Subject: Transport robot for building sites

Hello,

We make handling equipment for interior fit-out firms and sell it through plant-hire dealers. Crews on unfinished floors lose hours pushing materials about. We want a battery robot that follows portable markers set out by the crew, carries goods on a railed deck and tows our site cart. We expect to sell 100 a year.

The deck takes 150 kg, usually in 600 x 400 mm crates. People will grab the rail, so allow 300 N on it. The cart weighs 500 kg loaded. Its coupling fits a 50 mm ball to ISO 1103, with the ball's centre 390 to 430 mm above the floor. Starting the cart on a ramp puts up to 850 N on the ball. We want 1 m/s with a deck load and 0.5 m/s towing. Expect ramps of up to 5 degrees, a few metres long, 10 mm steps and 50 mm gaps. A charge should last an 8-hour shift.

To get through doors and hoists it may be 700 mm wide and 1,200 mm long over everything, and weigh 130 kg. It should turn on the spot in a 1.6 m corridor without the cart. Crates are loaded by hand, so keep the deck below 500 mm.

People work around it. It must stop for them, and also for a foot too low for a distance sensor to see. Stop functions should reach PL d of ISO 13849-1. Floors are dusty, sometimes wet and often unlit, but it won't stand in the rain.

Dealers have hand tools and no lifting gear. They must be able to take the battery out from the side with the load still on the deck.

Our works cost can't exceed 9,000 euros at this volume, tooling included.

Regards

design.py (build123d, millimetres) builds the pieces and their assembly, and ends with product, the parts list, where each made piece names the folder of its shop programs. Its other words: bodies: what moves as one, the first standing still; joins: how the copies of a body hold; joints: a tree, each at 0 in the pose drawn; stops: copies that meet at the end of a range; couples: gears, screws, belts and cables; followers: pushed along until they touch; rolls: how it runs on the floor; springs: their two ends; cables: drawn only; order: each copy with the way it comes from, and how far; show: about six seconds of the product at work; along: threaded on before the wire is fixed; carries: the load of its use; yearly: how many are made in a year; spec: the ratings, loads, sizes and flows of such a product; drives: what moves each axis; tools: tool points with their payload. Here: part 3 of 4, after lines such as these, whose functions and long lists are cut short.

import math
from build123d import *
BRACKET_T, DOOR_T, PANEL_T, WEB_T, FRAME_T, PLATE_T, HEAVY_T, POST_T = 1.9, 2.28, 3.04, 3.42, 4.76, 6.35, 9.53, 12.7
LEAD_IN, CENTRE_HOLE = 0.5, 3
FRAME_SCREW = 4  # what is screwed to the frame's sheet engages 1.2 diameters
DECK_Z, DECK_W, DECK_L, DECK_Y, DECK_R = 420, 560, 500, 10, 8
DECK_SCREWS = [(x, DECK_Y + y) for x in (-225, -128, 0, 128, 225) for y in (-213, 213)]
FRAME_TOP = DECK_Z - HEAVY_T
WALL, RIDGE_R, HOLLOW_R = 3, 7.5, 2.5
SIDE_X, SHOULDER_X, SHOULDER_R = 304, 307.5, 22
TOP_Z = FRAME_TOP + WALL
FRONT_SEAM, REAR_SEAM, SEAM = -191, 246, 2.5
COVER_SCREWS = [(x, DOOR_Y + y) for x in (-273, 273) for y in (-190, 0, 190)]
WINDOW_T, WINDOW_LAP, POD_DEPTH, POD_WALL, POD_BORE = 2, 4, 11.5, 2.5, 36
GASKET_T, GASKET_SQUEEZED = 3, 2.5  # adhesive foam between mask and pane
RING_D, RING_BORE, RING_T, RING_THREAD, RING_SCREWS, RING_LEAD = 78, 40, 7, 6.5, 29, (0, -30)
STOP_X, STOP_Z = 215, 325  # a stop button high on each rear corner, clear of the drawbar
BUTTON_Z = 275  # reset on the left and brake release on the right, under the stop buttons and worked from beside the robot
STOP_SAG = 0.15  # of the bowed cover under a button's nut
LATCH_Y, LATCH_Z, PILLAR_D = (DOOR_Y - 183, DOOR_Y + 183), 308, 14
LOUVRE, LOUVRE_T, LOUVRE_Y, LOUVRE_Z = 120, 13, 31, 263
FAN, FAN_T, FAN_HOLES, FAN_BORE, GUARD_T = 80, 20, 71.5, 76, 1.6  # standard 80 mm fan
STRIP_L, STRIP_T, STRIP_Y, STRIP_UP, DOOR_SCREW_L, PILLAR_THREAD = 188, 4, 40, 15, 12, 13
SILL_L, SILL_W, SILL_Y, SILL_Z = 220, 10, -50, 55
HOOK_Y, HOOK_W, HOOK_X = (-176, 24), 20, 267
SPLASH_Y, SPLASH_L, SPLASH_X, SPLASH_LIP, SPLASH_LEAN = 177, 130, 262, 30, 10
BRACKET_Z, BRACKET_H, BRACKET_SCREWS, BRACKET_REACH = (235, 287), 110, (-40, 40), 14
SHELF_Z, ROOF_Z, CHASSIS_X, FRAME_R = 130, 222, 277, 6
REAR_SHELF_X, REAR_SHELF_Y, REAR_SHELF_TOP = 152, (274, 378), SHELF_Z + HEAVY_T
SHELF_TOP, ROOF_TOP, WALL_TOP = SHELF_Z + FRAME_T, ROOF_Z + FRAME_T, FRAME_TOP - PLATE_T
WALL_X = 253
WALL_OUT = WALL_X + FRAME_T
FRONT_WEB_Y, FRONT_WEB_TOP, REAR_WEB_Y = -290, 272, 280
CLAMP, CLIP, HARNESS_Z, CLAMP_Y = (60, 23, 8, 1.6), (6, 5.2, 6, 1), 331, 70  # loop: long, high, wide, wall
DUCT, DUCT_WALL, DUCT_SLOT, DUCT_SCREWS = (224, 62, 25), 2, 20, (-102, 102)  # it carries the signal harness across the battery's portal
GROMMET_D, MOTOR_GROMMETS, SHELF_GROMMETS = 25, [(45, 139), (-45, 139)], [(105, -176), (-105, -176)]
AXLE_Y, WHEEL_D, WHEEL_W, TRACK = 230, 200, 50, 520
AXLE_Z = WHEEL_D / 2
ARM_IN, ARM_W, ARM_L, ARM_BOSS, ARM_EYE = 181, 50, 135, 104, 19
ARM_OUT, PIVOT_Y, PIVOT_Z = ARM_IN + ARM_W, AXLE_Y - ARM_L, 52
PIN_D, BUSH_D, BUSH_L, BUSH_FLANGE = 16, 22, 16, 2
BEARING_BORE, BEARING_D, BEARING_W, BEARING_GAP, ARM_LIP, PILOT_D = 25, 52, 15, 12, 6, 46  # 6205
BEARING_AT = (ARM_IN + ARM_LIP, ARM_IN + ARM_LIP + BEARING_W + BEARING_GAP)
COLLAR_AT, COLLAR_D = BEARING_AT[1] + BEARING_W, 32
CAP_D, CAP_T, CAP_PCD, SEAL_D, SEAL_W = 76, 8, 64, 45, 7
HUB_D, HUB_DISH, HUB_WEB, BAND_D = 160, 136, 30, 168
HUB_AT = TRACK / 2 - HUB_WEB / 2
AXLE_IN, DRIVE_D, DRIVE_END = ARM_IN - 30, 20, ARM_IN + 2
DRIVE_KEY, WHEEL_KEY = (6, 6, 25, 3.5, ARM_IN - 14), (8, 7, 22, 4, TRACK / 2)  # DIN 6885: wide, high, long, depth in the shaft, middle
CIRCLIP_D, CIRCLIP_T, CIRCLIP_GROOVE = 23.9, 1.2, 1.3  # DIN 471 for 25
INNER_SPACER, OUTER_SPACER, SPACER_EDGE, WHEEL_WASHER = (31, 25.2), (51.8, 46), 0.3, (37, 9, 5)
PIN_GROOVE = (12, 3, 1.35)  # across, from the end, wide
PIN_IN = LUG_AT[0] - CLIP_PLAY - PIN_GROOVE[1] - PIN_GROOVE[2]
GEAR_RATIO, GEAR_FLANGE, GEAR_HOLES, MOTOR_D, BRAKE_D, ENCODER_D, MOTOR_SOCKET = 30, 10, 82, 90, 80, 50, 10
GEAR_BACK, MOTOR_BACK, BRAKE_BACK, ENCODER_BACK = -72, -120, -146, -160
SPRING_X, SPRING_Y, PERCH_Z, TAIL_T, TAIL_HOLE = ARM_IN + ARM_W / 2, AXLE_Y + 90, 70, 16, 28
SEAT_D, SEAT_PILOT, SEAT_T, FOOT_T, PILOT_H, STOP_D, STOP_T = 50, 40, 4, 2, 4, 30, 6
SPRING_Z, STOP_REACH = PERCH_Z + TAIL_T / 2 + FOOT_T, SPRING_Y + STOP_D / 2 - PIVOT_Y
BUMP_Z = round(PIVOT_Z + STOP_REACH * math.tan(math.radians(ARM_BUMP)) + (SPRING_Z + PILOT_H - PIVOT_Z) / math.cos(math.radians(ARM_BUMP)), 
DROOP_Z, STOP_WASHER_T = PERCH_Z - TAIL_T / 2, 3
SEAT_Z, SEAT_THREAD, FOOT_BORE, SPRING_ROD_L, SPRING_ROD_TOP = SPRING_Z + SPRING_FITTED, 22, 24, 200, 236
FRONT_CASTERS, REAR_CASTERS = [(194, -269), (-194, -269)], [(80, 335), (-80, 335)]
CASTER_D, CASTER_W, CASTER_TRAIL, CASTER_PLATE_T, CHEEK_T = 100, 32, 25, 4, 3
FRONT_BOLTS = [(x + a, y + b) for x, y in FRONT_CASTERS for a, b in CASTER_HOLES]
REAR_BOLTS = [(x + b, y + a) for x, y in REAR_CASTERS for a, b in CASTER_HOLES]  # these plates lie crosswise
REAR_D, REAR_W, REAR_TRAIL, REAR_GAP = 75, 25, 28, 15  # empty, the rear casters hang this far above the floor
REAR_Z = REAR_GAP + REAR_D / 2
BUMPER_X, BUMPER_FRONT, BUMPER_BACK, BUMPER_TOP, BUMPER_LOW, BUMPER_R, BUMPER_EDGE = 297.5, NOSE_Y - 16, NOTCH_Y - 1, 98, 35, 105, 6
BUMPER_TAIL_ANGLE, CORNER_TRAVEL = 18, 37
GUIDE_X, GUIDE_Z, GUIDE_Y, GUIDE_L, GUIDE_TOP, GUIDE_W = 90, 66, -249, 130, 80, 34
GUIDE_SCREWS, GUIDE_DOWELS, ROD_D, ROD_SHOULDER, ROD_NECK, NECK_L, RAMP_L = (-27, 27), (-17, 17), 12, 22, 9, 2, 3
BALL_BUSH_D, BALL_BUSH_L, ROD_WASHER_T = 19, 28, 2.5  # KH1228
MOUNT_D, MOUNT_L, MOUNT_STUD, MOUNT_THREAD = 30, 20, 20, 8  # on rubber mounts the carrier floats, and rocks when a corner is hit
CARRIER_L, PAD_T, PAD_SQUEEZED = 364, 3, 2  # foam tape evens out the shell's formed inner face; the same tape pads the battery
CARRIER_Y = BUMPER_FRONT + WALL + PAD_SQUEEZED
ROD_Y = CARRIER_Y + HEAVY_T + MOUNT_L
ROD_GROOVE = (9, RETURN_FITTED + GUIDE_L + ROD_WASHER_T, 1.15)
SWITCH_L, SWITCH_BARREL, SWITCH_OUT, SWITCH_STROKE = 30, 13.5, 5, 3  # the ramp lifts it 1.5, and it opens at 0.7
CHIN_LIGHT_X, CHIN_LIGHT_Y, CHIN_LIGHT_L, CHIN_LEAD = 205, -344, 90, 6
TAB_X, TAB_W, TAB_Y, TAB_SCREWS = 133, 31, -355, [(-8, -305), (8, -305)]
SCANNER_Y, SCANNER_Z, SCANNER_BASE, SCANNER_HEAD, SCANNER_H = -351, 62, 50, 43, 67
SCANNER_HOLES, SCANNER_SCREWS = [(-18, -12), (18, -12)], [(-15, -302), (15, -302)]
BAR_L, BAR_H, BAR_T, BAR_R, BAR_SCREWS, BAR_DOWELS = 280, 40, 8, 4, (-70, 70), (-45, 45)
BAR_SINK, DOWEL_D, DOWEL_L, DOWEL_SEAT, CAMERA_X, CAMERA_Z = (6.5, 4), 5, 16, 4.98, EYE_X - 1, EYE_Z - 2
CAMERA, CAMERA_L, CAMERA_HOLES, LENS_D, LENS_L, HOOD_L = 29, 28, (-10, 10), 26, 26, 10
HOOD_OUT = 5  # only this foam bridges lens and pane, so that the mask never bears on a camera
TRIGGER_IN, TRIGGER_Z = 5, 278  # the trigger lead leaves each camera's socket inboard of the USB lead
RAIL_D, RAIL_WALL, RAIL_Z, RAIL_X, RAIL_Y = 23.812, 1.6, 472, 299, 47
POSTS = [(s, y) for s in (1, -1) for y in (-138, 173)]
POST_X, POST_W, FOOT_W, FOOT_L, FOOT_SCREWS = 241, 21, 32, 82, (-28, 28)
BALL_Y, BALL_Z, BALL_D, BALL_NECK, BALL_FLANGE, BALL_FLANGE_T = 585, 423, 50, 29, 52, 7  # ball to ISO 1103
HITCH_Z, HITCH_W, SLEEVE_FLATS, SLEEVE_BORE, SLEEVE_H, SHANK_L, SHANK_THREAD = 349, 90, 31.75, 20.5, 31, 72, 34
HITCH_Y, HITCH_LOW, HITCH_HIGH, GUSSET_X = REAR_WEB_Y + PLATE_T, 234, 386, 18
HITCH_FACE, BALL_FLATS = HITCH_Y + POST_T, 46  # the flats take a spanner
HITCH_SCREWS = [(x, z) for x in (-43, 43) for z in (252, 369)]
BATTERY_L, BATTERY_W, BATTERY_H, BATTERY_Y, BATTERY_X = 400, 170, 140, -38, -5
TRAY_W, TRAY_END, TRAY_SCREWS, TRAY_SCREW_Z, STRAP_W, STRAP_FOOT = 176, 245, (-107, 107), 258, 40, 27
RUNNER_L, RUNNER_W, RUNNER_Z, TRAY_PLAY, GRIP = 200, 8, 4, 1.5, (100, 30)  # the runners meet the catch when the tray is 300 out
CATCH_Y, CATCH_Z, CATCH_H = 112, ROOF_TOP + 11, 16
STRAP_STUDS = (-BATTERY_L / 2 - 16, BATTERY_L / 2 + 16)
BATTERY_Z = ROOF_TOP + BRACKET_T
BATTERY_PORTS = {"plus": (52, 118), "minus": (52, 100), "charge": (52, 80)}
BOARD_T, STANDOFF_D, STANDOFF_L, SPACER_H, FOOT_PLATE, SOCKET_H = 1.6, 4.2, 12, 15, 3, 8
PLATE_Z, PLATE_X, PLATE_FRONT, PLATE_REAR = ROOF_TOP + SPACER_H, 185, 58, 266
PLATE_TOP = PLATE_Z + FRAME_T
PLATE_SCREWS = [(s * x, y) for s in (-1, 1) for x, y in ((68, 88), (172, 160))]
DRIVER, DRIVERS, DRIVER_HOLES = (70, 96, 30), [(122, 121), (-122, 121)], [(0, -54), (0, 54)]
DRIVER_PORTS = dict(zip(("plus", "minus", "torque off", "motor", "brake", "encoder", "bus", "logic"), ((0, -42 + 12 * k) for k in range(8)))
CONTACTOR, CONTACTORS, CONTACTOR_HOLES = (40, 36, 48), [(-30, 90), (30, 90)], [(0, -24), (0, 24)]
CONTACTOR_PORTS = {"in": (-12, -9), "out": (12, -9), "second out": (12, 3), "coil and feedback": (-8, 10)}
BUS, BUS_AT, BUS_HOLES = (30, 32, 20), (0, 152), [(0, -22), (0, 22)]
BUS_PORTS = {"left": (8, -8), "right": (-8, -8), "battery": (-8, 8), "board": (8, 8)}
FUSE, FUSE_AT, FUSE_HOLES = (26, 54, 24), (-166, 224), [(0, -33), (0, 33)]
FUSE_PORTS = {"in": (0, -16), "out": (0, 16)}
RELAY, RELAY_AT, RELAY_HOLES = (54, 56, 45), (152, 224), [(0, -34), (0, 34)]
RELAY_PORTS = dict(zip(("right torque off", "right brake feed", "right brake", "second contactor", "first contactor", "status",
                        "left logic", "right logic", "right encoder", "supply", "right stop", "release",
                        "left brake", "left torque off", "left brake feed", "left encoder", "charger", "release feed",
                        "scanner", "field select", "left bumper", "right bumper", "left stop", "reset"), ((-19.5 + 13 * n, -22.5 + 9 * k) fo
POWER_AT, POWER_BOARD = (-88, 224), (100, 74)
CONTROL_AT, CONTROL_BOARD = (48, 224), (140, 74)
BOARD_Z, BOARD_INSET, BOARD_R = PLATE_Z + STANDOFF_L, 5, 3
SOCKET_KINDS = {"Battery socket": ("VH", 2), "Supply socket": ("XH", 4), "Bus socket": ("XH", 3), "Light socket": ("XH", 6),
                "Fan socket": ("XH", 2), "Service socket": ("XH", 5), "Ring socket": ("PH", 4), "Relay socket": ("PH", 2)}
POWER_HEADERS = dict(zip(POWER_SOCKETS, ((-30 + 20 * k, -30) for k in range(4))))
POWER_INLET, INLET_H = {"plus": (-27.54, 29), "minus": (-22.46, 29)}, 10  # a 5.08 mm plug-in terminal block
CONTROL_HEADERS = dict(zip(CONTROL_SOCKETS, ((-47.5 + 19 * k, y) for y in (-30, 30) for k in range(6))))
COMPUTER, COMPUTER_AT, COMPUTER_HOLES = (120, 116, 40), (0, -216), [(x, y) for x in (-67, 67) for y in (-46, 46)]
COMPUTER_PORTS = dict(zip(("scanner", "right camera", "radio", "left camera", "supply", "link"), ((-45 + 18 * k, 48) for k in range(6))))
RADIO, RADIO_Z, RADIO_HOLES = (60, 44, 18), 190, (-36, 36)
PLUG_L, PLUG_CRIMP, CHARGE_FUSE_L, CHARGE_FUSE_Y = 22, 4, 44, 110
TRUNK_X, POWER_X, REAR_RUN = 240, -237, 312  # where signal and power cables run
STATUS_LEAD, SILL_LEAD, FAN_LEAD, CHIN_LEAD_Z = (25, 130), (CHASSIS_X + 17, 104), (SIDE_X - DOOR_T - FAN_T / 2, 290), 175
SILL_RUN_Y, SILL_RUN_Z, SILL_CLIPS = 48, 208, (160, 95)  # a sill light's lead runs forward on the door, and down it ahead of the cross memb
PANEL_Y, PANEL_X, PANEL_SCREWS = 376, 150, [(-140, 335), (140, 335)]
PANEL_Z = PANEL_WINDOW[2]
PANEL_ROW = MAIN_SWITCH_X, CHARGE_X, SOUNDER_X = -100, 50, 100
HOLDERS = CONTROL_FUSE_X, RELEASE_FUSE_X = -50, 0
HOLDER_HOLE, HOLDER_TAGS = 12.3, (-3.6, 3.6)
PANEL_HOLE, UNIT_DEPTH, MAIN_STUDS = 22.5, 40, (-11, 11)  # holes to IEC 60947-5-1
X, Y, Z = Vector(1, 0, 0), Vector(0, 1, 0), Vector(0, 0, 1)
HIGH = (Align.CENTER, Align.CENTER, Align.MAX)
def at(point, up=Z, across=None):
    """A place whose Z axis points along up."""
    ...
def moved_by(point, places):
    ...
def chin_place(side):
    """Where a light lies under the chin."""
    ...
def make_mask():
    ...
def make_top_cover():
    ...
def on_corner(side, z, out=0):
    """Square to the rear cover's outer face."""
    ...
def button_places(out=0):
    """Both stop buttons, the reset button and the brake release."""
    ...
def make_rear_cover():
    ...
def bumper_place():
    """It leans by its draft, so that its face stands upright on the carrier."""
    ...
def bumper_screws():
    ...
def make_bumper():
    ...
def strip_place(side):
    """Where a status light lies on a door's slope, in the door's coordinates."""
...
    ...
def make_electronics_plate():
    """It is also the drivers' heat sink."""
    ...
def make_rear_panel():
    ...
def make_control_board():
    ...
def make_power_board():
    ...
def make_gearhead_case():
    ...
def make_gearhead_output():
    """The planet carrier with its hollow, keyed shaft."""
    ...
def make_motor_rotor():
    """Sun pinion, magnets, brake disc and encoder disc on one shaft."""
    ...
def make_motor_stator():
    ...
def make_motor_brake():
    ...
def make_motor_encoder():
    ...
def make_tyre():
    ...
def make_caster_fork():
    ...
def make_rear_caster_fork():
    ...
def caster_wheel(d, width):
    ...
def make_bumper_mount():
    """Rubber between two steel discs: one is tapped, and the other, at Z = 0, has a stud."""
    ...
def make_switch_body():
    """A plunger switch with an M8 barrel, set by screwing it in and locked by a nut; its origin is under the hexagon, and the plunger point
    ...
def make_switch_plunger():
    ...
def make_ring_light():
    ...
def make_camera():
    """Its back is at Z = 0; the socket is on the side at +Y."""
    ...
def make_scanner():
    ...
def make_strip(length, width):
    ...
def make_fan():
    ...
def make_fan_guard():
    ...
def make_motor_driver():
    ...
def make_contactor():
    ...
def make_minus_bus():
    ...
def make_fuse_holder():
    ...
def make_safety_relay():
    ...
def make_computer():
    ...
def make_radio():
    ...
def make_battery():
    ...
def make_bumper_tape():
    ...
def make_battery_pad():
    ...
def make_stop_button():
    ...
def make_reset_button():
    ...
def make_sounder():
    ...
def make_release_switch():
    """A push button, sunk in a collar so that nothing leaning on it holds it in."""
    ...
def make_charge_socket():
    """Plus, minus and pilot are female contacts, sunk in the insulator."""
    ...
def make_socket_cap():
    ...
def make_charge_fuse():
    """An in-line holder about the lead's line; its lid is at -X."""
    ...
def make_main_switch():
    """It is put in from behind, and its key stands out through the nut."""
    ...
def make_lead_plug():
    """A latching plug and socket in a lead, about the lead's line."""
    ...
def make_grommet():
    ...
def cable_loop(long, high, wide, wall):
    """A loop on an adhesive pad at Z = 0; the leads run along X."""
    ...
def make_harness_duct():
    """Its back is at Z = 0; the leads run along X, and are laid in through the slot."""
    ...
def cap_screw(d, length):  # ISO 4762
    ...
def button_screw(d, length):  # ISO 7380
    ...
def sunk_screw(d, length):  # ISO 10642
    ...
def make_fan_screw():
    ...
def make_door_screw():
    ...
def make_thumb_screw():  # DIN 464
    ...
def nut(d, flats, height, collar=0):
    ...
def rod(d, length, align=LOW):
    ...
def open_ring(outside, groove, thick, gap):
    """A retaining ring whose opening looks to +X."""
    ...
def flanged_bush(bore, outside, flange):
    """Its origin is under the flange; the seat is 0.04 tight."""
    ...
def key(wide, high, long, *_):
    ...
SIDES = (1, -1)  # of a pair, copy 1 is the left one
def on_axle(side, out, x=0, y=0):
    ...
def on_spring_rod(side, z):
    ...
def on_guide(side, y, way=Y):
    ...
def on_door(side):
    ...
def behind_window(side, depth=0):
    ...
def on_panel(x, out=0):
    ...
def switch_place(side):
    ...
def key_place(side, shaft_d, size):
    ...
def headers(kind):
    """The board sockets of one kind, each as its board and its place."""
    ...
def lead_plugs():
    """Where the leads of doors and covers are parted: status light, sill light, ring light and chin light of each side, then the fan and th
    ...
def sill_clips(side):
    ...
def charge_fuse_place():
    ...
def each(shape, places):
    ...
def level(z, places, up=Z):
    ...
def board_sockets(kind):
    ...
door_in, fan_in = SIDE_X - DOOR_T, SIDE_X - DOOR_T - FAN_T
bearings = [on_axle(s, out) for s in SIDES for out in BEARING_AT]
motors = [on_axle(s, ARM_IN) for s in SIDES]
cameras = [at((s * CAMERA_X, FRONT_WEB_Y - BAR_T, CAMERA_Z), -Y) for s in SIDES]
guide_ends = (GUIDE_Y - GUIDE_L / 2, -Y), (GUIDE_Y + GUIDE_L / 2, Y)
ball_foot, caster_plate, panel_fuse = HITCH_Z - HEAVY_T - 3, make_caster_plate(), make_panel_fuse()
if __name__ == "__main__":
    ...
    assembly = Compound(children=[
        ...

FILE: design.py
        *each(make_corner_stop(), [at((0, BUMPER_BACK + CORNER_TRAVEL + PLATE_T / 2, 0), -s * Y, s * X) for s in SIDES]),  # Corner stop
        *each(make_grommet(), level(ROOF_TOP, MOTOR_GROMMETS) + level(SHELF_TOP, SHELF_GROMMETS) + level(PLATE_TOP, MOTOR_GROMMETS)),  # Grommet
        at((-WALL_X, CLAMP_Y, HARNESS_Z), X) * cable_loop(*CLAMP),  # Harness clamp-1
        at((WALL_X, BATTERY_Y, HARNESS_Z), -X) * make_harness_duct(),  # Harness duct-1
        *each(button_screw(FRAME_SCREW, 8), [at((WALL_X - DUCT_WALL, y, z), -X) for y, z in duct_screws()]),  # Duct screw
        *each(make_lead_plug(), lead_plugs()),  # Lead plug

        motors[0] * make_left_swing_arm(),  # Left swing arm-1
        motors[1] * make_right_swing_arm(),  # Right swing arm-1
        *each(flanged_bush(PIN_D, BUSH_D, 28), [at((s * x, PIVOT_Y, PIVOT_Z), s * way) for s in SIDES for x, way in ((ARM_IN, -X), (ARM_OUT, X))]),  # Pivot bush
        *each(make_pivot_pin(), [at((s * PIN_IN, PIVOT_Y, PIVOT_Z), s * X) for s in SIDES]),  # Pivot pin
        *each(open_ring(23, PIN_GROOVE[0], 1.3, 10), [at((s * (PIN_IN + PIN_GROOVE[1]), PIVOT_Y, PIVOT_Z), s * X, Z) for s in SIDES]),  # Pivot clip
        *each(ring(33.6, BEARING_BORE, BEARING_W), bearings),  # Bearing inner ring
        *each(ring(BEARING_D, 34.2, BEARING_W), bearings),  # Bearing outer ring
        *each(make_inner_spacer(), [on_axle(s, BEARING_AT[0] + BEARING_W) for s in SIDES]),  # Inner spacer
        *each(make_outer_spacer(), [on_axle(s, BEARING_AT[0] + BEARING_W) for s in SIDES]),  # Outer spacer
        *each(make_axle(), [on_axle(s, AXLE_IN) for s in SIDES]),  # Axle
        *each(open_ring(31, CIRCLIP_D, CIRCLIP_T, 4), [on_axle(s, BEARING_AT[0] - CIRCLIP_T) for s in SIDES]),  # Axle circlip
        *each(make_bearing_cap(), [on_axle(s, COLLAR_AT) for s in SIDES]),  # Bearing cap
        *each(ring(SEAL_D + 0.25, COLLAR_D, SEAL_W), [on_axle(s, COLLAR_AT + 1) for s in SIDES]),  # Lip seal

        *each(button_screw(5, 20), [on_axle(s, ARM_OUT + CAP_T, *p) for s in SIDES for p in cap_holes()]),  # Cap screw
        *each(key(*DRIVE_KEY), [key_place(s, DRIVE_D, DRIVE_KEY) for s in SIDES]),  # Drive key
        *each(key(*WHEEL_KEY), [key_place(s, BEARING_BORE, WHEEL_KEY) for s in SIDES]),  # Wheel key
        *each(make_gearhead_case(), motors),  # Gearhead case
        *each(make_gearhead_output(), motors),  # Gearhead output
        *each(make_motor_stator(), motors),  # Motor stator
        *each(make_motor_rotor(), motors),  # Motor rotor
        *each(make_motor_brake(), motors),  # Motor brake
        *each(make_motor_encoder(), motors),  # Motor encoder
        *each(cap_screw(8, 25), [on_axle(s, ARM_IN - GEAR_FLANGE, *p) * Rot(180, 0, 0) for s in SIDES for p in gear_holes()]),  # Gearhead screw
        *each(make_wheel_hub(), [on_axle(s, TRACK / 2 - WHEEL_W / 2) for s in SIDES]),  # Wheel hub
        *each(ring(BAND_D, HUB_D, WHEEL_W, LEAD_IN), [on_axle(s, TRACK / 2 - WHEEL_W / 2) for s in SIDES]),  # Tyre band
        *each(make_tyre(), [on_axle(s, TRACK / 2 - WHEEL_W / 2) for s in SIDES]),  # Tyre
        *each(make_tyre_ring(), [on_axle(s, TRACK / 2 + WHEEL_W / 2) for s in SIDES]),  # Tyre ring
        *each(button_screw(5, 12), [on_axle(s, TRACK / 2 + WHEEL_W / 2 + PANEL_T, *p) for s in SIDES for p in tyre_ring_holes()]),  # Tyre screw
        *each(make_wheel_washer(), [on_axle(s, HUB_AT + HUB_WEB) for s in SIDES]),  # Wheel washer
        *each(cap_screw(8, 20), [on_axle(s, HUB_AT + HUB_WEB + WHEEL_WASHER[2]) for s in SIDES]),  # Wheel screw

        *each(rod(12, SPRING_ROD_L, HIGH), [on_spring_rod(s, SPRING_ROD_TOP) for s in SIDES]),  # Spring rod
        *each(nut(12, 18, 6), [on_spring_rod(s, z) for s in SIDES for z in (ROOF_Z - 6, SEAT_Z + SEAT_T, ROOF_TOP)]),  # Rod nut
        *each(make_spring_seat(), [on_spring_rod(s, BUMP_Z + STOP_T) for s in SIDES]),  # Spring seat
        *each(make_wheel_spring(), [on_spring_rod(s, SPRING_Z) for s in SIDES]),  # Wheel spring
        *each(make_spring_foot(), [on_spring_rod(s, PERCH_Z - TAIL_T / 2) for s in SIDES]),  # Spring foot
        *each(make_stop_ring(), [on_spring_rod(s, z) for s in SIDES for z in (BUMP_Z, DROOP_Z - STOP_T)]),  # Stop ring
        *each(ring(37, 13, STOP_WASHER_T), [on_spring_rod(s, DROOP_Z - STOP_T - STOP_WASHER_T) for s in SIDES]),  # Stop washer
        *each(nut(12, 18, 10.8, 3.6), [on_spring_rod(s, DROOP_Z - STOP_T - STOP_WASHER_T) * Rot(180, 0, 0) for s in SIDES]),  # Stop nut

        *each(caster_plate, level(SHELF_Z, FRONT_CASTERS)),  # Caster plate
        *each(make_caster_fork(), level(SHELF_Z, FRONT_CASTERS)),  # Caster fork
        *each(caster_wheel(CASTER_D, CASTER_W), level(CASTER_D / 2, moved_by((0, CASTER_TRAIL), FRONT_CASTERS), X)),  # Caster wheel
        *each(caster_plate, [at((x, y, SHELF_Z), Z, Y) for x, y in REAR_CASTERS]),  # Rear caster plate
        *each(make_rear_caster_fork(), level(SHELF_Z, REAR_CASTERS)),  # Rear caster fork
        *each(caster_wheel(REAR_D, REAR_W), level(REAR_Z, moved_by((0, REAR_TRAIL), REAR_CASTERS), X)),  # Rear caster wheel
        *each(cap_screw(8, 20), level(SHELF_Z - CASTER_PLATE_T, FRONT_BOLTS, -Z)),  # Caster bolt
        *each(cap_screw(8, 12), level(SHELF_Z - CASTER_PLATE_T, REAR_BOLTS, -Z)),  # Caster screw
        *each(nut(8, 13, 6.8, 2.4), level(SHELF_TOP, FRONT_BOLTS)),  # Caster nut

        bumper_place() * make_bumper(),  # Bumper-1
        at((0, CARRIER_Y, GUIDE_Z), -Y) * make_bumper_carrier(),  # Bumper carrier-1
        at((0, CARRIER_Y, GUIDE_Z), -Y) * make_bumper_tape(),  # Bumper tape-1
        *each(sunk_screw(3, 12), bumper_screws()),  # Bumper screw
        *each(make_guide_rod(), [on_guide(s, ROD_Y) for s in SIDES]),  # Guide rod
        *each(make_bumper_mount(), [on_guide(s, ROD_Y) for s in SIDES]),  # Bumper mount
        *each(sunk_screw(8, 16), [on_guide(s, CARRIER_Y, -Y) for s in SIDES]),  # Rod screw
        *each(make_return_spring(), [on_guide(s, ROD_Y) for s in SIDES]),  # Return spring
        *each(ring(24, 13, ROD_WASHER_T), [on_guide(s, *guide_ends[1]) for s in SIDES]),  # Rod washer
        *each(open_ring(18.5, ROD_GROOVE[0], 1.1, 7.6), [on_guide(s, ROD_Y + ROD_GROOVE[1]) * Rot(0, 0, -90) for s in SIDES]),  # Rod clip
        *each(make_guide_block(), [at((s * GUIDE_X, GUIDE_Y, GUIDE_Z), -s * X, -s * Y) for s in SIDES]),  # Guide block
        *each(ring(BALL_BUSH_D + 0.04, ROD_D + 0.03, BALL_BUSH_L, LEAD_IN), [on_guide(s, y, -way) for s in SIDES for y, way in guide_ends]),  # Guide bush
        *each(rod(DOWEL_D, DOWEL_L), level(SHELF_TOP, on_guides(GUIDE_DOWELS), -Z)),  # Guide dowel
        *each(cap_screw(6, 16), level(SHELF_TOP, on_guides(GUIDE_SCREWS))),  # Guide screw
        *each(make_switch_body(), [switch_place(s) for s in SIDES]),  # Bumper switch
        *each(make_switch_plunger(), [switch_place(s) for s in SIDES]),  # Switch plunger
        *each(nut(8, 13, 4), [switch_place(s) * Pos(0, 0, -SWITCH_OUT) for s in SIDES]),  # Switch nut

        Pos(0, SCANNER_Y, SCANNER_Z) * make_scanner(),  # Scanner-1
        make_scanner_bracket(),  # Scanner bracket-1
        *each(button_screw(3, 8), level(SCANNER_Z - DOOR_T, moved_by((0, SCANNER_Y), SCANNER_HOLES), -Z)),  # Scanner screw
        *each(make_chin_bracket(), [(s * TAB_X, 0, SHELF_Z) for s in SIDES]),  # Chin bracket
        *each(button_screw(FRAME_SCREW, 8), level(SHELF_Z - DOOR_T, SCANNER_SCREWS + tab_screws(), -Z)),  # Shelf screw
        at((0, FRONT_WEB_Y, CAMERA_Z), Y) * make_camera_bar(),  # Camera bar-1
        *each(rod(DOWEL_D, DOWEL_L), [at((x, FRONT_WEB_Y - BAR_T, CAMERA_Z), Y) for x in BAR_DOWELS]),  # Bar dowel
        *each(cap_screw(FRAME_SCREW, 12), [at((x, FRONT_WEB_Y - BAR_T, CAMERA_Z), -Y) for x in BAR_SCREWS]),  # Bar screw
        *each(make_camera(), cameras),  # Camera
        *each(cap_screw(3, 8), [at((x, FRONT_WEB_Y - BAR_SINK[1], CAMERA_Z), Y) for x, _ in camera_screws()]),  # Camera screw
        *each(make_lens_hood(), [place * Pos(0, 0, CAMERA_L + LENS_L + HOOD_OUT - HOOD_L) for place in cameras]),  # Lens hood
        Pos(*COMPUTER_AT, SHELF_TOP) * make_computer(),  # Vision computer-1
        *each(button_screw(4, 8), level(SHELF_TOP + FOOT_PLATE, moved_by(COMPUTER_AT, COMPUTER_HOLES))),  # Computer screw
        at((0, FRONT_WEB_Y, RADIO_Z), -Y) * make_radio(),  # Radio-1
        *each(button_screw(4, 8), [at((x, FRONT_WEB_Y - FOOT_PLATE, RADIO_Z), -Y) for x in RADIO_HOLES]),  # Radio screw

        Pos(0, 0, PLATE_Z) * make_electronics_plate(),  # Electronics plate-1
        *each(ring(10, 4.3, SPACER_H), level(ROOF_TOP, PLATE_SCREWS)),  # Plate spacer
        *each(cap_screw(FRAME_SCREW, 25), level(PLATE_TOP, PLATE_SCREWS)),  # Plate screw
        *each(make_motor_driver(), level(PLATE_TOP, DRIVERS)),  # Motor driver
        *each(make_contactor(), level(PLATE_TOP, CONTACTORS)),  # Contactor
        Pos(*BUS_AT, PLATE_TOP) * make_minus_bus(),  # Minus bus-1
        Pos(*FUSE_AT, PLATE_TOP) * make_fuse_holder(),  # Main fuse-1
        Pos(*RELAY_AT, PLATE_TOP) * make_safety_relay(),  # Safety relay-1
        *each(button_screw(4, 8), level(PLATE_TOP + FOOT_PLATE, unit_screws())),  # Unit screw
        *each(ring(STANDOFF_D, 3, STANDOFF_L), level(PLATE_Z, standoffs())),  # Standoff
        Pos(*CONTROL_AT, BOARD_Z) * make_control_board(),  # Control board-1
        Pos(*POWER_AT, BOARD_Z) * make_power_board(),  # Power board-1
        *board_sockets("Battery socket"),  # Battery socket
        *board_sockets("Supply socket"),  # Supply socket
        *board_sockets("Bus socket"),  # Bus socket
        *board_sockets("Light socket"),  # Light socket
        *board_sockets("Fan socket"),  # Fan socket
        *board_sockets("Service socket"),  # Service socket
        *board_sockets("Ring socket"),  # Ring socket
        *board_sockets("Relay socket"),  # Relay socket
        *each(button_screw(3, 6), level(BOARD_Z + BOARD_T, standoffs())),  # Board screw

        make_rear_panel(),  # Rear panel-1
        *each(button_screw(FRAME_SCREW, 8), level(REAR_SHELF_TOP + DOOR_T, PANEL_SCREWS)),  # Panel screw
        on_panel(MAIN_SWITCH_X) * make_main_switch(),  # Main switch-1
        on_panel(CHARGE_X) * make_charge_socket(),  # Charge socket-1
        on_panel(CHARGE_X) * make_socket_cap(),  # Socket cap-1
        charge_fuse_place() * make_charge_fuse(),  # Charge fuse-1
        on_corner(-1, BUTTON_Z) * make_release_switch(),  # Release switch-1
        on_corner(1, BUTTON_Z) * make_reset_button(),  # Reset button-1
        on_panel(SOUNDER_X) * make_sounder(),  # Sounder-1
        on_panel(CONTROL_FUSE_X) * panel_fuse,  # Control fuse-1
        on_panel(RELEASE_FUSE_X) * panel_fuse,  # Release fuse-1
        *each(nut(12, 18, 6), [on_panel(x, -DOOR_T - 6) for x in HOLDERS]),  # Holder nut
        *each(make_stop_button(), [on_corner(s, STOP_Z) for s in SIDES]),  # Stop button
        *each(nut(22, 27, 5), [on_panel(x, 0 if x == MAIN_SWITCH_X else -DOOR_T - 5) for x in PANEL_ROW] + button_places(-WALL - STOP_SAG - 5)),  # Panel nut

        Pos(BATTERY_X, BATTERY_Y, ROOF_TOP) * make_battery_tray(),  # Battery tray-1
        at((-WALL_OUT - WEB_T, BATTERY_Y, TRAY_SCREW_Z), X) * make_tray_front(),  # Tray front-1
        at((TRAY_END, BATTERY_Y, ROOF_TOP), X) * make_tray_back(),  # Tray back-1
        *each(make_tray_runner(), [at((TRAY_END, BATTERY_Y + s * TRAY_W / 2, ROOF_TOP + RUNNER_Z + FRAME_T / 2), s * Z) for s in SIDES]),  # Tray runner
        at((-WALL_OUT - FRAME_T, BATTERY_Y + CATCH_Y, CATCH_Z), X) * make_tray_catch(),  # Tray catch-1
        at((-WALL_OUT - FRAME_T, BATTERY_Y + CATCH_Y, CATCH_Z), -X) * make_thumb_screw(),  # Thumb screw-1
        *each(cap_screw(FRAME_SCREW, 8), [at((-WALL_OUT - WEB_T, BATTERY_Y + y, TRAY_SCREW_Z), -X) for y in TRAY_SCREWS]),  # Tray screw
        Pos(BATTERY_X, BATTERY_Y, BATTERY_Z) * make_battery(),  # Battery-1
        Pos(BATTERY_X, BATTERY_Y, BATTERY_Z) * make_battery_strap(),  # Battery strap-1
        Pos(BATTERY_X, BATTERY_Y, BATTERY_Z + BATTERY_H + PAD_SQUEEZED) * make_battery_pad(),  # Battery pad-1
        *each(rod(5, 12), [(BATTERY_X + x, BATTERY_Y, ROOF_TOP) for x in STRAP_STUDS]),  # Strap stud
        *each(nut(5, 8, 4.7, 1.5), [(BATTERY_X + x, BATTERY_Y, BATTERY_Z + BRACKET_T) for x in STRAP_STUDS]),  # Strap nut

        at((0, HITCH_FACE, 0), -Y) * make_hitch_plate(),  # Hitch plate-1
        Pos(0, BALL_Y, HITCH_Z) * make_hitch_arm(),  # Hitch arm-1
        *each(make_hitch_gusset(), [at((s * GUSSET_X, HITCH_FACE, HITCH_Z - HEAVY_T), X) for s in SIDES]),  # Hitch gusset
        *each(ring(20, 10.5, 2), [at((x, REAR_WEB_Y, z), -Y) for x, z in HITCH_SCREWS]),  # Hitch washer
        *each(cap_screw(10, 20), [at((x, REAR_WEB_Y - 2, z), -Y) for x, z in HITCH_SCREWS]),  # Hitch screw
        Pos(0, BALL_Y, HITCH_Z) * make_ball_sleeve(),  # Ball sleeve-1
        Pos(0, BALL_Y, HITCH_Z + SLEEVE_H) * make_tow_ball(),  # Tow ball-1
        Pos(0, BALL_Y, ball_foot) * ring(37, 21, 3),  # Ball washer-1
        at((0, BALL_Y, ball_foot), -Z) * nut(20, 30, 18, 6),  # Ball nut-1

        make_mask(),  # Mask-1
        *each(make_eye_window(), [behind_window(1), behind_window(-1, -WINDOW_T) * Rot(0, 180, 0)]),  # Eye window
        *each(make_window_gasket(), [behind_window(1, -WINDOW_T), behind_window(-1, -WINDOW_T - GASKET_T) * Rot(0, 180, 0)]),  # Window gasket
        behind_window(1) * make_left_eye_pod(),  # Left eye pod-1
        behind_window(-1) * make_right_eye_pod(),  # Right eye pod-1
        *each(make_ring_light(), [behind_window(s, POD_DEPTH) for s in SIDES]),  # Ring light
        *each(button_screw(3, 8), [behind_window(s, POD_DEPTH + POD_WALL) * at((x, 0, 0), -Z) for s in SIDES for x in (-RING_SCREWS, RING_SCREWS)]),  # Ring screw
        *each(make_strip(CHIN_LIGHT_L, 10), [chin_place(s) for s in SIDES]),  # Chin light
        make_rear_cover(),  # Rear cover-1
        *each(make_cover_bracket(), [at((s * WALL_OUT, y, z), s * way, s * X) for y, z, way in zip((FRONT_SEAM, REAR_SEAM), BRACKET_Z, (Z, -Z)) for s in SIDES]),  # Cover bracket
        *each(button_screw(FRAME_SCREW, 8), [at((s * (WALL_OUT + BRACKET_T), y, z), s * X) for s in SIDES for y, z in bracket_screws()]),  # Bracket screw
        make_top_cover(),  # Top cover-1
        *each(sunk_screw(3, 10), level(TOP_Z, COVER_SCREWS)),  # Cover screw

        on_door(1) * make_left_door(),  # Left door-1
        on_door(-1) * make_right_door(),  # Right door-1
        *each(make_door_hook(), [at((s * door_in, y, SHELF_TOP), Z, s * X) for s in SIDES for y in HOOK_Y]),  # Door hook
        *each(make_splash_guard(), [at((s * door_in, SPLASH_Y, ROOF_TOP), Z, s * X) for s in SIDES]),  # Splash guard
        *each(cable_loop(*CLIP), [place for s in SIDES for place in sill_clips(s)]),  # Lead clip
        *each(make_door_pillar(), [at((s * WALL_OUT, y, LATCH_Z), s * X) for s in SIDES for y in LATCH_Y]),  # Door pillar
        *each(cap_screw(5, 16), [at((s * WALL_X, y, LATCH_Z), -s * X) for s in SIDES for y in LATCH_Y]),  # Pillar screw
        *each(make_door_screw(), [at((s * SIDE_X, y, LATCH_Z), s * X) for s in SIDES for y in LATCH_Y]),  # Door screw
        *each(make_strip(STRIP_L, 18), [on_door(s) * strip_place(s) for s in SIDES]),  # Status light
        *each(make_strip(SILL_L, SILL_W), [at((s * door_in, SILL_Y, SILL_Z), -s * X) for s in SIDES]),  # Sill light
        at((SIDE_X, LOUVRE_Y, LOUVRE_Z), X) * make_louvre(),  # Louvre-1
        at((SIDE_X, LOUVRE_Y, LOUVRE_Z), X) * make_filter_mat(),  # Filter mat-1
        at((fan_in, LOUVRE_Y, LOUVRE_Z), X) * make_fan(),  # Fan-1
        at((fan_in, LOUVRE_Y, LOUVRE_Z), -X) * make_fan_guard(),  # Fan guard-1
        *each(make_fan_screw(), [at((fan_in - GUARD_T, LOUVRE_Y + a * FAN_HOLES / 2, LOUVRE_Z + b * FAN_HOLES / 2), -X) for a in SIDES for b in SIDES]),  # Fan screw

        Pos(0, DECK_Y, FRAME_TOP) * make_deck(),  # Deck-1
        *each(sunk_screw(6, 16), level(DECK_Z, DECK_SCREWS)),  # Deck screw
        *each(make_rail_half(), [at((0, RAIL_Y, RAIL_Z), Z, s * X) for s in SIDES]),  # Rail half
        *each(make_rail_post(), [at((s * POST_X, y, DECK_Z + FRAME_T), -s * Y, s * X) for s, y in POSTS]),  # Rail post
        *each(make_rail_foot(), [(s * POST_X, y, DECK_Z) for s, y in POSTS]),  # Rail foot
        *each(ring(16, 8.4, 1.6), level(DECK_Z + FRAME_T, rail_screws())),  # Rail washer
        *each(cap_screw(8, 16), level(DECK_Z + FRAME_T + 1.6, rail_screws())),  # Rail screw
    ])


# Wiring
#
# Battery rail, 25.6 V, 60 A fuse, 10 mm2: battery - fuse - main switch - two contactors in series - both drivers (6 mm2) - minus bus.
#   Each driver feeds its motor (21 A rated, 42 A peak, 3 x 4 mm2). Its brake output (24 V, 0.5 A) reaches the spring brake only through two contacts
#   of the safety relay in series. Each safety encoder has two outputs with a lead each (5 V, 0.1 A): one to its driver, one to the safety relay.
# Charge line, 29 V, 20 A, 2 x 4 mm2: the pack's own charge port - 25 A fuse beside the pack - capped socket with sunk contacts.
#   The charger's plug bridges the socket's pilot contact, which locks the drives out.
# Release line, 25.6 V, 1 A: main switch - 2 A panel fuse - two contacts of the safety relay in series - both brakes. The relay closes them, with the
#   drives off, only while the spring-return release button is held, both stop buttons are out and both wheels run under 0.3 m/s.
#   Letting go, a stop button, the main switch or a runaway puts the brakes on. It works with the bumper held in; a flat pack needs its charger first.
# Control rail, 25.6 V, from the main switch through a 4 A fuse in the rear panel (and 5 A on the power board): scanner (0.15 A), safety relay (0.2 A) and,
#   from the relay's terminals, the contactor coils (0.17 A each) and both drivers' logic (0.15 A each), so that drivers and encoders stay live in any stop.
# The safety relay works in two channels from a locked configuration, whatever the computer and the control board do. It reports to the control board.
#   Emergency stop: a stop button, a bumper switch or the charge pilot takes the torque off both drivers, breaks both brake circuits and drops both contactors.
#     The reset button, on the left rear corner, closes them again only if both contactors report open.
#   Protective stop: the scanner's field outputs call the drivers' quick stop (in the torque-off leads), and the contactors stay closed. The relay watches
#     the wheels slow, and takes the torque off and drops the brakes at standstill, or at once if they don't slow.
#     Two seconds after the field has cleared it frees the drives by itself, and the robot sounds and goes on.
#   With the field or the bumper still blocked, and after a reset for the bumper, it lets the wheels turn only backward, at 0.1 m/s, to get clear.
#   Fields: the relay selects them by two pairs of wires, from both encoders. The short one, 0.25 m, holds only while both wheels run at 0.1 m/s or less;
#     any other state, or a fault, gives the long one, 1.2 m. The computer only reads the scanner. From 1.05 m/s the laden robot stops in 0.7 m.
# First 12 V rail, 3 A, from the power board: vision computer (2 A with both cameras and the radio, which its USB ports feed; the scanner is on Ethernet).
#   A two-core lead takes the left camera's strobe output to the right camera's trigger input, so that both expose together.
# Second 12 V rail, 3 A, from the power board: through the control board's switches the ring lights (0.2 A), chin, status and sill lights (1 A), fan (0.2 A) and sounder (0.1 A).
# 3.3 V rail, 0.1 A, made on the control board: its controller and gyro, and one CAN line to both drivers and the computer.

RED, DARK, SIGNAL, SAFETY = "red rubber", "black rubber", "grey rubber", "yellow rubber"


def to(x=None, y=None, z=None):
    """A corner of a cable; what isn't given stays as it was."""
    return x, y, z


def cable(d, finish, start, *way, arm=None):
    """From corner to corner, with bends of 3.4 diameters; with an arm, the last bend and the end move with it."""
    points = [Vector(start)]
    for corner in way:
        points.append(Vector(*[old if new is None else new for old, new in zip(points[-1], corner)]))
    ways = [(b - a).normalized() for a, b in zip(points, points[1:])]
    through = [(points[0], ways[0])]
    for point, a, b in zip(points[1:], ways, ways[1:]):
        reach = 3.4 * d * math.tan(math.radians(a.get_angle(b)) / 2)
        through += [(point - a * reach, a), (point + b * reach, b)]
    through.append((points[-1], ways[-1]))
    return {"d": d, "finish": finish, "through": [[arm if arm and k >= len(through) - 3 else "frame", p, way] for k, (p, way) in enumerate(through)]}


def over(z, port):
    """The last two corners, down into a socket that faces up."""
    return to(port.X, port.Y, z), port


def from_button(side, z, lane, height, port):
    """From a button on the rear cover, through its plug and the rear web's window."""
    return cable(3, SAFETY, on_corner(side, z, -UNIT_DEPTH).position, on_corner(side, z, -lane).position, to(z=height), *over(height, port))


def bridge(d, finish, start, z, end):
    return cable(d, finish, start, to(z=z), *over(z, end))


def parted(lead, plugs):
    """A lead that runs through a plug is two cables, each crimped into its half."""
    through = lead["through"]
    for k, ((body, start, way), (_, end, _)) in enumerate(zip(through, through[1:]), 1):
        for plug in plugs:
            if (plug - start).length + (end - plug).length < (end - start).length + 0.01:
                near, far = ([body, plug + way * s * PLUG_CRIMP, way] for s in (-1, 1))
                return [{**lead, "through": [*through[:k], near]}, {**lead, "through": [far, *through[k:]]}]
    return [lead]


def sockets(place, z, ports):
    return {name: Vector(place[0] + x, place[1] + y, z) for name, (x, y) in ports.items()}


def on_plate(place, size, ports):
    return sockets(place, PLATE_TOP + size[2] + SOCKET_H, ports)

def wiring():
    battery = {name: Vector(BATTERY_X - BATTERY_L / 2 - SOCKET_H, BATTERY_Y + y, BATTERY_Z + z) for name, (y, z) in BATTERY_PORTS.items()}
    first, second = (on_plate(place, CONTACTOR, CONTACTOR_PORTS) for place in CONTACTORS)
    drivers = [on_plate(place, DRIVER, DRIVER_PORTS) for place in DRIVERS]
    fuse, bus, relay = on_plate(FUSE_AT, FUSE, FUSE_PORTS), on_plate(BUS_AT, BUS, BUS_PORTS), on_plate(RELAY_AT, RELAY, RELAY_PORTS)
    computer = sockets(COMPUTER_AT, SHELF_TOP + COMPUTER[2] + SOCKET_H, COMPUTER_PORTS)
    power, control = (sockets(place, BOARD_Z + BOARD_T + 2, ports) for place, ports in ((POWER_AT, POWER_HEADERS), (CONTROL_AT, CONTROL_HEADERS)))
    inlet = sockets(POWER_AT, BOARD_Z + BOARD_T + INLET_H, POWER_INLET)
    panel = lambda x: Vector(x, PANEL_Y - UNIT_DEPTH, PANEL_Z)
    switch_in, switch_out = (panel(MAIN_SWITCH_X + x) for x in MAIN_STUDS)
    (fuse_in, fuse_out), (release_in, release_out) = ([panel(x) + Z * z for z in HOLDER_TAGS] for x in HOLDERS)
    scanner = lambda s: Vector(s * SCANNER_BASE / 2, SCANNER_Y + 10, SCANNER_Z + 24)
    camera = lambda s, inward=0: Vector(s * (CAMERA_X - inward), FRONT_WEB_Y - BAR_T - CAMERA_L / 2, CAMERA_Z + CAMERA / 2 + 6)
    shelf = [[Vector(x + s * 4 * k, y + 4 * k) for k in (1, -1)] for s, (x, y) in zip(SIDES, SHELF_GROMMETS)]
    field, select = (Vector(*moved_by(SHELF_GROMMETS[0], [place])[0], SCANNER_Z + z) for place, z in (((3, -8), 28), ((-4, 4), 32)))
    trunk = lambda z, y, x=TRUNK_X: (to(z=z), to(x=x), to(y=y))

    leads = [
        cable(6, RED, battery["plus"], to(x=POWER_X), to(y=fuse["in"].Y), *over(battery["plus"].Z, fuse["in"])),
        cable(6, RED, fuse["out"], to(z=315), to(y=REAR_RUN), to(z=PANEL_Z), to(x=switch_in.X), switch_in),
        cable(6, RED, switch_out + Z, to(y=REAR_RUN), to(z=365), to(y=first["in"].Y), *over(365, first["in"])),
        bridge(5, RED, first["out"], 322, second["in"]),
        bridge(5, RED, second["out"], 322, drivers[0]["plus"]),
        bridge(5, RED, second["second out"], 378, drivers[1]["plus"]),
        cable(6, DARK, battery["minus"], to(x=POWER_X), to(y=bus["battery"].Y), *over(battery["minus"].Z, bus["battery"])),
        cable(7, DARK, panel(CHARGE_X) - X * 3, to(y=298), to(x=-150), to(z=285), to(x=-212, y=255), to(POWER_X, 150, battery["charge"].Z), to(y=battery["charge"].Y), battery["charge"]),
        cable(3, RED, switch_out + Z * HOLDER_TAGS[0], to(y=324), to(x=CONTROL_FUSE_X), fuse_in),
        cable(3, RED, fuse_in + X * 2, to(y=316), to(x=RELEASE_FUSE_X), release_in),
        cable(3, RED, release_out, to(y=312), to(x=relay["release feed"].X), to(z=345), *over(345, relay["release feed"])),
        cable(3, RED, fuse_out, to(y=324), to(z=283), to(x=-140), *over(283, inlet["plus"])),
        bridge(3, DARK, bus["board"], 287, inlet["minus"]),
        bridge(3.5, DARK, power["control"], 277, control["supply"]),
        bridge(3, DARK, power["relay"], 322, relay["supply"]),
        cable(3.5, DARK, power["computer"], *trunk(352, computer["supply"].Y), *over(352, computer["supply"])),
        cable(3.5, DARK, power["scanner"], *trunk(346, shelf[0][1].Y), to(x=shelf[0][1].X), to(z=scanner(1).Z), to(x=48), to(y=scanner(1).Y), scanner(1)),
        cable(4, SIGNAL, control["computer"], *trunk(340, computer["link"].Y), *over(340, computer["link"])),
        cable(4, SIGNAL, scanner(-1), to(x=-48), to(y=shelf[1][1].Y), to(x=shelf[1][1].X), to(z=215), *over(215, computer["scanner"])),
        cable(3.5, SIGNAL, (0, FRONT_WEB_Y - RADIO[2] - SOCKET_H, RADIO_Z - 8), to(y=-332), to(z=290), *over(290, computer["radio"])),
        bridge(3, SIGNAL, camera(1, TRIGGER_IN), TRIGGER_Z, camera(-1, TRIGGER_IN)),
        cable(3, DARK, control["fan"], to(z=320), to(x=198), to(z=FAN_LEAD[1]), to(y=110), to(x=FAN_LEAD[0]), to(y=LOUVRE_Y + FAN / 2)),
        cable(3, DARK, control["sounder"], to(z=285), to(SOUNDER_X, 275), to(y=324), to(z=PANEL_Z), panel(SOUNDER_X)),
        bridge(3, SAFETY, control["relay"], 312, relay["status"]),
        bridge(3, SAFETY, relay["second contactor"], 314, second["coil and feedback"]),
        bridge(3, SAFETY, relay["first contactor"], 314, first["coil and feedback"]),
        from_button(-1, BUTTON_Z, 104, 362, relay["release"]),
        from_button(1, BUTTON_Z, 104, 353, relay["reset"]),
        cable(3, SAFETY, panel(CHARGE_X) + Vector(5, 0, 5), to(y=304), to(x=relay["charger"].X - 8), to(z=338), *over(338, relay["charger"])),
        cable(3, SAFETY, relay["scanner"], *trunk(357, field.Y), to(x=field.X), to(z=field.Z), to(x=42), to(y=scanner(1).Y - 8), to(x=scanner(1).X)),
        cable(3, SAFETY, relay["field select"], *trunk(349, select.Y, TRUNK_X - 6), to(x=select.X), to(z=select.Z), to(x=54), to(y=scanner(1).Y - 4, z=SCANNER_Z + 16), to(x=scanner(1).X)),
    ]
    for k, (s, side) in enumerate(zip(SIDES, ("left", "right"))):
        driver, pair, (hole_x, hole_y) = drivers[k], X * s, MOTOR_GROMMETS[k]
        for d, source, dx, dy, z, housing, front, back, pole in ((7, driver["motor"], 3, -4.5, 309, MOTOR_D, GEAR_BACK, MOTOR_BACK, 0),
                                                                 (4, relay[f"{side} brake"], 5, 3, 361 + 12 * k, BRAKE_D, MOTOR_BACK, BRAKE_BACK, 0),
                                                                 (4.5, driver["encoder"], -6, 0, 306, ENCODER_D, BRAKE_BACK, ENCODER_BACK, -3),
                                                                 (4.5, relay[f"{side} encoder"], -2, 6.5, 335 + 21 * k, ENCODER_D, BRAKE_BACK, ENCODER_BACK, 3)):
            plug = Vector(s * (ARM_IN + (front + back) / 2), AXLE_Y - housing / 2 - MOTOR_SOCKET, AXLE_Z + pole)
            leads.append(cable(d, "orange rubber" if housing == MOTOR_D else SIGNAL, source, to(z=z), to(hole_x + s * dx, hole_y + dy), to(z=185 if housing == BRAKE_D else 195),
                               to(plug.X, PIVOT_Y + 12 + 2 * pole, plug.Z), plug, arm=f"{side} arm"))
        ring_lead, status = behind_window(s, POD_DEPTH) * Pos(RING_LEAD), on_door(s) * strip_place(s)
        inward = lambda place, depth: (place * Pos(0, 0, -depth)).position
        chin, door, switch = chin_place(s).position, control[f"{side} door"], inward(switch_place(s), -SWITCH_L)
        behind, clipped = inward(status, STATUS_LEAD[0]), s * (SIDE_X - DOOR_T - CLIP[1] / 2)
        leads += [
            bridge(5, DARK, bus[side], 342, driver["minus"]),
            bridge(4, SIGNAL, control[f"{side} driver"], 299 + 10 * k, driver["bus"]),
            bridge(4.5, SIGNAL, camera(s), 290, computer[f"{side} camera"]),
            cable(3, DARK, control["rings"] + pair * 2, *trunk(330 + 4 * k, inward(ring_lead, 110).Y + 8 * k), to(x=inward(ring_lead, 110).X), inward(ring_lead, 110 + 8 * k), ring_lead.position),
            cable(3, DARK, control["chin"] + pair * 3.75, *trunk(322 + 4 * k, -270 + 8 * k), to(x=chin.X), to(z=CHIN_LEAD_Z), *over(CHIN_LEAD_Z, chin)),
            cable(3, SAFETY, relay[f"{side} bumper"], *trunk(310 + 6 * k, -176 + 12 * k), to(shelf[k][0].X, shelf[k][0].Y), to(z=102), to(x=s * 20), to(y=GUIDE_Y, z=GUIDE_Z), switch),
            cable(3, DARK, door + pair * 3.75, to(z=326 - 30 * k), to(s * 206, door.Y + 16 * k), to(z=270), to(y=STATUS_LEAD[1]), to(x=behind.X), to(z=behind.Z), behind, status.position),
            cable(3, DARK, door - pair * 3.75, to(z=331 - 29 * k), to(s * 214, door.Y + 16 * k), to(z=276), to(y=SILL_LEAD[1]), to(x=s * SILL_LEAD[0]), to(z=SILL_RUN_Z + 18),
                  to(clipped, SILL_LEAD[1] - 14, SILL_RUN_Z), to(y=SILL_RUN_Y), to(z=SILL_Z + SILL_W / 2)),
            bridge(3, DARK, relay[f"{side} logic"], 319 + 8 * k, driver["logic"]),
            bridge(3, SAFETY, relay[f"{side} torque off"], 366 + 16 * k, driver["torque off"]),
            bridge(3, SAFETY, relay[f"{side} brake feed"], 370 + 16 * k, driver["brake"]),
            from_button(s, STOP_Z, 88, 374, relay[f"{side} stop"]),
        ]
    plugs = [place.position for place in [*lead_plugs(), charge_fuse_place()]]
    return [part for lead in leads for part in parted(lead, plugs)]


cables = wiring()


# The product


def made(material, finish, *names, **more):
    return {name: {"folder": name.lower().replace(" ", "_"), "material": material, "finish": finish, **more} for name in names}


def bought(what, *names, **more):
    return {name: {"bought": what, **more} for name in names}


def thread(male, d, pitch, start, end):
    return {"male": male, "d": d, "pitch": pitch, "from": start, "to": end}


def tapped_m3(places, depth):
    return [thread(False, 3, 0.5, [x, y, 0], [x, y, depth]) for x, y in places]


def copies(name, first, last=None):
    return [f"{name}-{k}" for k in range(first, (last or first) + 1)]


def share(name, k, count):
    """The k-th set of so many copies."""
    return copies(name, (k - 1) * count + 1, k * count)


def sockets_on(board):
    return [f"{kind}-{k}" for kind in SOCKET_KINDS for k, (on, _) in enumerate(headers(kind), 1) if on == board]


def put(what, way=None, travel=40, **more):
    return {"put": [what] if isinstance(what, str) else what, **({"from": way, "travel": travel} if way else {}), **more}


def group(name, steps, way=None, travel=40, **more):
    return [{"group": name, "steps": steps}, put("@" + name, way, travel, **more)]


STEEL, ALUMINIUM, SHEET_ALUMINIUM = "mild steel S235", "aluminium 6061-T6", "aluminium 5052-H32"
WHITE, GREY, BLACK = "#ececec paint", "#8d9094 paint", "#0e0e10 paint"
GEARMOTOR = "planetary gearbox motor 30:1, brushless 24 V 400 W 3000 rpm, with 2 N m spring brake and 1024-line sine-cosine safety encoder with two outputs"
TYRE = "press-on elastic rubber tyre 200 x 50, 70 Shore A, on a steel band of 160 bore, 300 kg"
CASTER = "swivel castor 100 x 32, urethane, sealed ball races, 150 kg"
REAR_CASTER = "swivel castor 75 x 25, 115 high, urethane, sealed ball races, 120 kg"
CHARGE_SOCKET = "keyed, touch-safe charging socket 22 mm with pilot contact and dust cap, 29 V 25 A"
SWITCH = "plunger limit switch M8, normally closed, 24 V 1 A, opens at 0.7 of its 3 mm stroke"
PANEL_THREAD, HOLDER_THREAD = [thread(True, 22, 1, [0, 0, 0], [0, 0, -14])], [thread(True, 12, 1, [0, 0, 0], [0, 0, -12])]
PAIRS = ((1, 1, "left"), (2, -1, "right"))
CORNERS = ("front left", "front right", "rear left", "rear right")

pieces = {
    **made(STEEL, GREY, "Chassis", "Cross member", "Side frame", "Front web", "Rear web", "Rear shelf", "Shelf rib", "Top plate", "Pivot lug", "Tray rail", "Hitch plate", "Hitch arm", "Hitch gusset"),
    **made(STEEL, WHITE, "Rail half", "Rail post", "Rail foot", "Chin bracket"),
    **made(STEEL, BLACK, "Bumper carrier", "Scanner bracket", "Battery tray", "Tray front", "Tray back", "Tray runner", "Battery strap", "Rear panel"),
    **made(STEEL, "zinc steel", "Cover bracket", "Tyre ring", "Tray catch"),
    **made(SHEET_ALUMINIUM, WHITE, "Left door", "Right door", "Door hook", "Splash guard"),
    **made(SHEET_ALUMINIUM, "aluminium", "Electronics plate"),
    **made(ALUMINIUM, WHITE, "Deck"),
    **made(ALUMINIUM, "aluminium", "Left swing arm", "Right swing arm", "Bearing cap", "Wheel hub", "Spring seat", "Guide block", "Door pillar"),
    **made(ALUMINIUM, "black aluminium", "Camera bar"),
    **made("steel C45", "blackened steel", "Axle", "Inner spacer", "Outer spacer", "Wheel washer"),
    **made("steel C45", "chrome", "Tow ball", "Ball sleeve"),
    **made("bearing steel 100Cr6", "chrome", "Guide rod"),
    **made("stainless steel 303", "stainless steel", "Pivot pin"),
    **made("spring steel", "blackened steel", "Wheel spring", "Return spring"),
    **made("acetal (POM)", "white plastic", "Spring foot"),
    **made("rubber NR", "black rubber", "Stop ring"),
    **made("ASA", WHITE, "Mask", "Top cover", "Rear cover"),
    **made("ASA", BLACK, "Bumper"),
    **made("acrylic", "clear", "Eye window"),
    **made("PA12", "#121214 plastic", "Left eye pod", "Right eye pod"),
    **made("PA12", WHITE, "Louvre"),
    **made("foam", "black foam", "Lens hood", "Window gasket"),
    **made("foam", "grey foam", "Filter mat"),
    **made("FR4", "green plastic", "Control board", "Power board"),
    **made(STEEL, GREY, "Corner stop"),

    **bought(GEARMOTOR, "Gearhead case", finish="aluminium", grams=1700),
    **bought(GEARMOTOR, "Gearhead output", finish="steel", grams=1050),
    **bought(GEARMOTOR, "Motor stator", finish="black paint", grams=1100),
    **bought(GEARMOTOR, "Motor rotor", finish="steel", grams=650),
    **bought(GEARMOTOR, "Motor brake", finish="zinc steel", grams=600),
    **bought(GEARMOTOR, "Motor encoder", finish="black plastic", grams=50),
    **bought(TYRE, "Tyre", finish="#3a3a3c rubber", grams=520),
    **bought(TYRE, "Tyre band", finish="steel", material=STEEL, grams=810),
    **bought(CASTER, "Caster plate", finish="zinc steel", grams=400),
    **bought(CASTER, "Caster fork", finish="zinc steel", grams=380),
    **bought(CASTER, "Caster wheel", finish="#3a3a3c plastic", grams=260),
    **bought(REAR_CASTER, "Rear caster plate", finish="zinc steel", grams=400),
    **bought(REAR_CASTER, "Rear caster fork", finish="zinc steel", grams=370),
    **bought(REAR_CASTER, "Rear caster wheel", finish="#3a3a3c plastic", grams=130),
    **bought("BEARING 6205", "Bearing inner ring", "Bearing outer ring"),
    **bought("shaft seal 32 x 45 x 7 NBR", "Lip seal", finish="black rubber", material="rubber NBR", grams=12),
    **bought("flanged sintered bronze bush 16 x 22 x 16", "Pivot bush", finish="bronze", material="sintered bronze", grams=22),
    **bought("sealed linear ball bush KH1228-PP, 12 x 19 x 28", "Guide bush", finish="steel", grams=19),
    **bought("rubber-metal mount 30 x 20, M8 stud and M8 tapped, 55 Shore A", "Bumper mount", finish="black rubber", grams=45,
             threads=[thread(True, 8, 1.25, [0, 0, 0], [0, 0, MOUNT_STUD]), thread(False, 8, 1.25, [0, 0, -MOUNT_L], [0, 0, MOUNT_THREAD - MOUNT_L])]),
    **bought("circlip DIN 471 25 x 1.2", "Axle circlip", finish="blackened steel", material="spring steel", grams=2, flexible=True),
    **bought("parallel key DIN 6885 A 6 x 6 x 25", "Drive key", finish="steel", material="steel C45", grams=7),
    **bought("parallel key DIN 6885 A 8 x 7 x 22", "Wheel key", finish="steel", material="steel C45", grams=9),
    **bought("snap-in cable grommet for a 25 mm hole in 4.8 mm sheet", "Grommet", finish="black rubber", material="rubber EPDM", grams=2),
    **bought("self-adhesive nylon clip for a 3 mm lead", "Lead clip", finish="white plastic", material="nylon PA6", grams=0.3),
    **bought("open wiring duct 62 x 25, cut to 224", "Harness duct", finish="grey plastic", material="PVC", grams=88),
    **bought("self-adhesive nylon harness clamp 60 x 23", "Harness clamp", finish="white plastic", material="nylon PA6", grams=3),
    **bought("self-adhesive foam tape 40 x 3", "Battery pad", finish="black foam", material="foam", grams=6),
    **bought("self-adhesive foam tape 40 x 3", "Bumper tape", finish="black foam", material="foam", grams=6),
    **bought("round spacer 10 x 4.3 x 15", "Plate spacer", finish="aluminium", material=ALUMINIUM, grams=2),

    **bought("LiFePO4 battery pack 25.6 V 50 Ah, 100 A, with protection circuit and thermistor", "Battery", finish="#23324a plastic", grams=11500),
    **bought("brushless motor driver 24 V, 25 A rated, 50 A peak, with separate 24 V logic supply, two-channel safe torque off, quick-stop input, 1 A brake output, encoder input and CAN", "Motor driver", finish="black aluminium", grams=320),
    **bought("DC contactor 100 A, coil 24 V 4 W with diode and feedback contact", "Contactor", finish="black plastic", grams=200),
    **bought("four-way busbar 100 A", "Minus bus", finish="black plastic", grams=70),
    **bought("fuse holder with MIDI fuse 60 A 32 V", "Main fuse", finish="red plastic", grams=60),
    **bought("in-line fuse holder with blade fuse 25 A 32 V", "Charge fuse", finish="black plastic", grams=15),
    **bought("configurable safety relay 24 V 5 W, PL d, two channels, with speed and direction monitor for two encoders, field-select outputs, "
             "force-guided contacts 4 A, feedback loop, and a manual and an automatic reset circuit", "Safety relay", finish="yellow plastic", grams=300),
    **bought("vision computer 12 V 20 W, cooled by its finned case", "Vision computer", finish="black aluminium", grams=900),
    **bought("USB radio module 2.4 GHz 5 V 1 W with antenna", "Radio", finish="black plastic", grams=70),
    **bought("USB global-shutter camera 5 V 1.5 W with 6 mm lens, trigger input and strobe output", "Camera", finish="#08080a plastic", grams=85,
             threads=tapped_m3([(x, 0) for x in CAMERA_HOLES], 7)),
    **bought("safety laser scanner 24 V 3.6 W, PL d, with Ethernet, two protective-field outputs and two pairs of field-select inputs", "Scanner", finish="#08080a plastic", grams=130,
             threads=tapped_m3(SCANNER_HOLES, 7)),
    **bought("LED ring light 78 x 40 on an aluminium core, near infrared, 12 V 1.2 W", "Ring light", finish="#9a35b5 paint", material=ALUMINIUM, grams=45,
             threads=tapped_m3([(-RING_SCREWS, 0), (RING_SCREWS, 0)], RING_THREAD)),
    **bought("sealed two-colour LED bar 188 x 18, 12 V 2 W, self-adhesive", "Status light", finish="#1e9bff plastic", grams=20),
    **bought("sealed two-colour LED strip 220 x 10, 12 V 3 W, self-adhesive", "Sill light", finish="#1e50ff plastic", grams=20),
    **bought("sealed two-colour LED strip 90 x 10, 12 V 1 W, self-adhesive", "Chin light", finish="#1e50ff plastic", grams=6),
    **bought("fan 80 x 80 x 20, 12 V 2 W", "Fan", finish="black plastic", grams=65),
    **bought("wire finger guard 80 x 80", "Fan guard", finish="chrome", material=STEEL, grams=16),
    **bought(SWITCH, "Bumper switch", finish="stainless steel", grams=22, threads=[thread(True, 8, 1.25, [0, 0, 0], [0, 0, -SWITCH_BARREL])]),
    **bought(SWITCH, "Switch plunger", finish="stainless steel", grams=2),
    **bought("emergency stop button 22 mm, two normally closed contacts, 24 V 2 A", "Stop button", finish="red plastic", grams=45, threads=PANEL_THREAD),
    **bought("push button 22 mm, 24 V 2 A", "Reset button", finish="blue plastic", grams=25, threads=PANEL_THREAD),
    **bought("melody sounder 22 mm, 12 V 1 W", "Sounder", finish="black plastic", grams=25, threads=PANEL_THREAD),
    **bought("shrouded push button 22 mm, spring return (hold to run), two normally open contacts, 24 V 2 A", "Release switch", finish="black plastic", grams=30, threads=PANEL_THREAD),
    **bought(CHARGE_SOCKET, "Charge socket", finish="black plastic", grams=35, threads=PANEL_THREAD),
    **bought(CHARGE_SOCKET, "Socket cap", finish="black rubber", material="rubber EPDM", grams=3),
    **bought("battery main switch with key, 32 V 100 A", "Main switch", finish="red plastic", grams=140, threads=[thread(True, 22, 1, [0, 0, 0], [0, 0, 12])]),
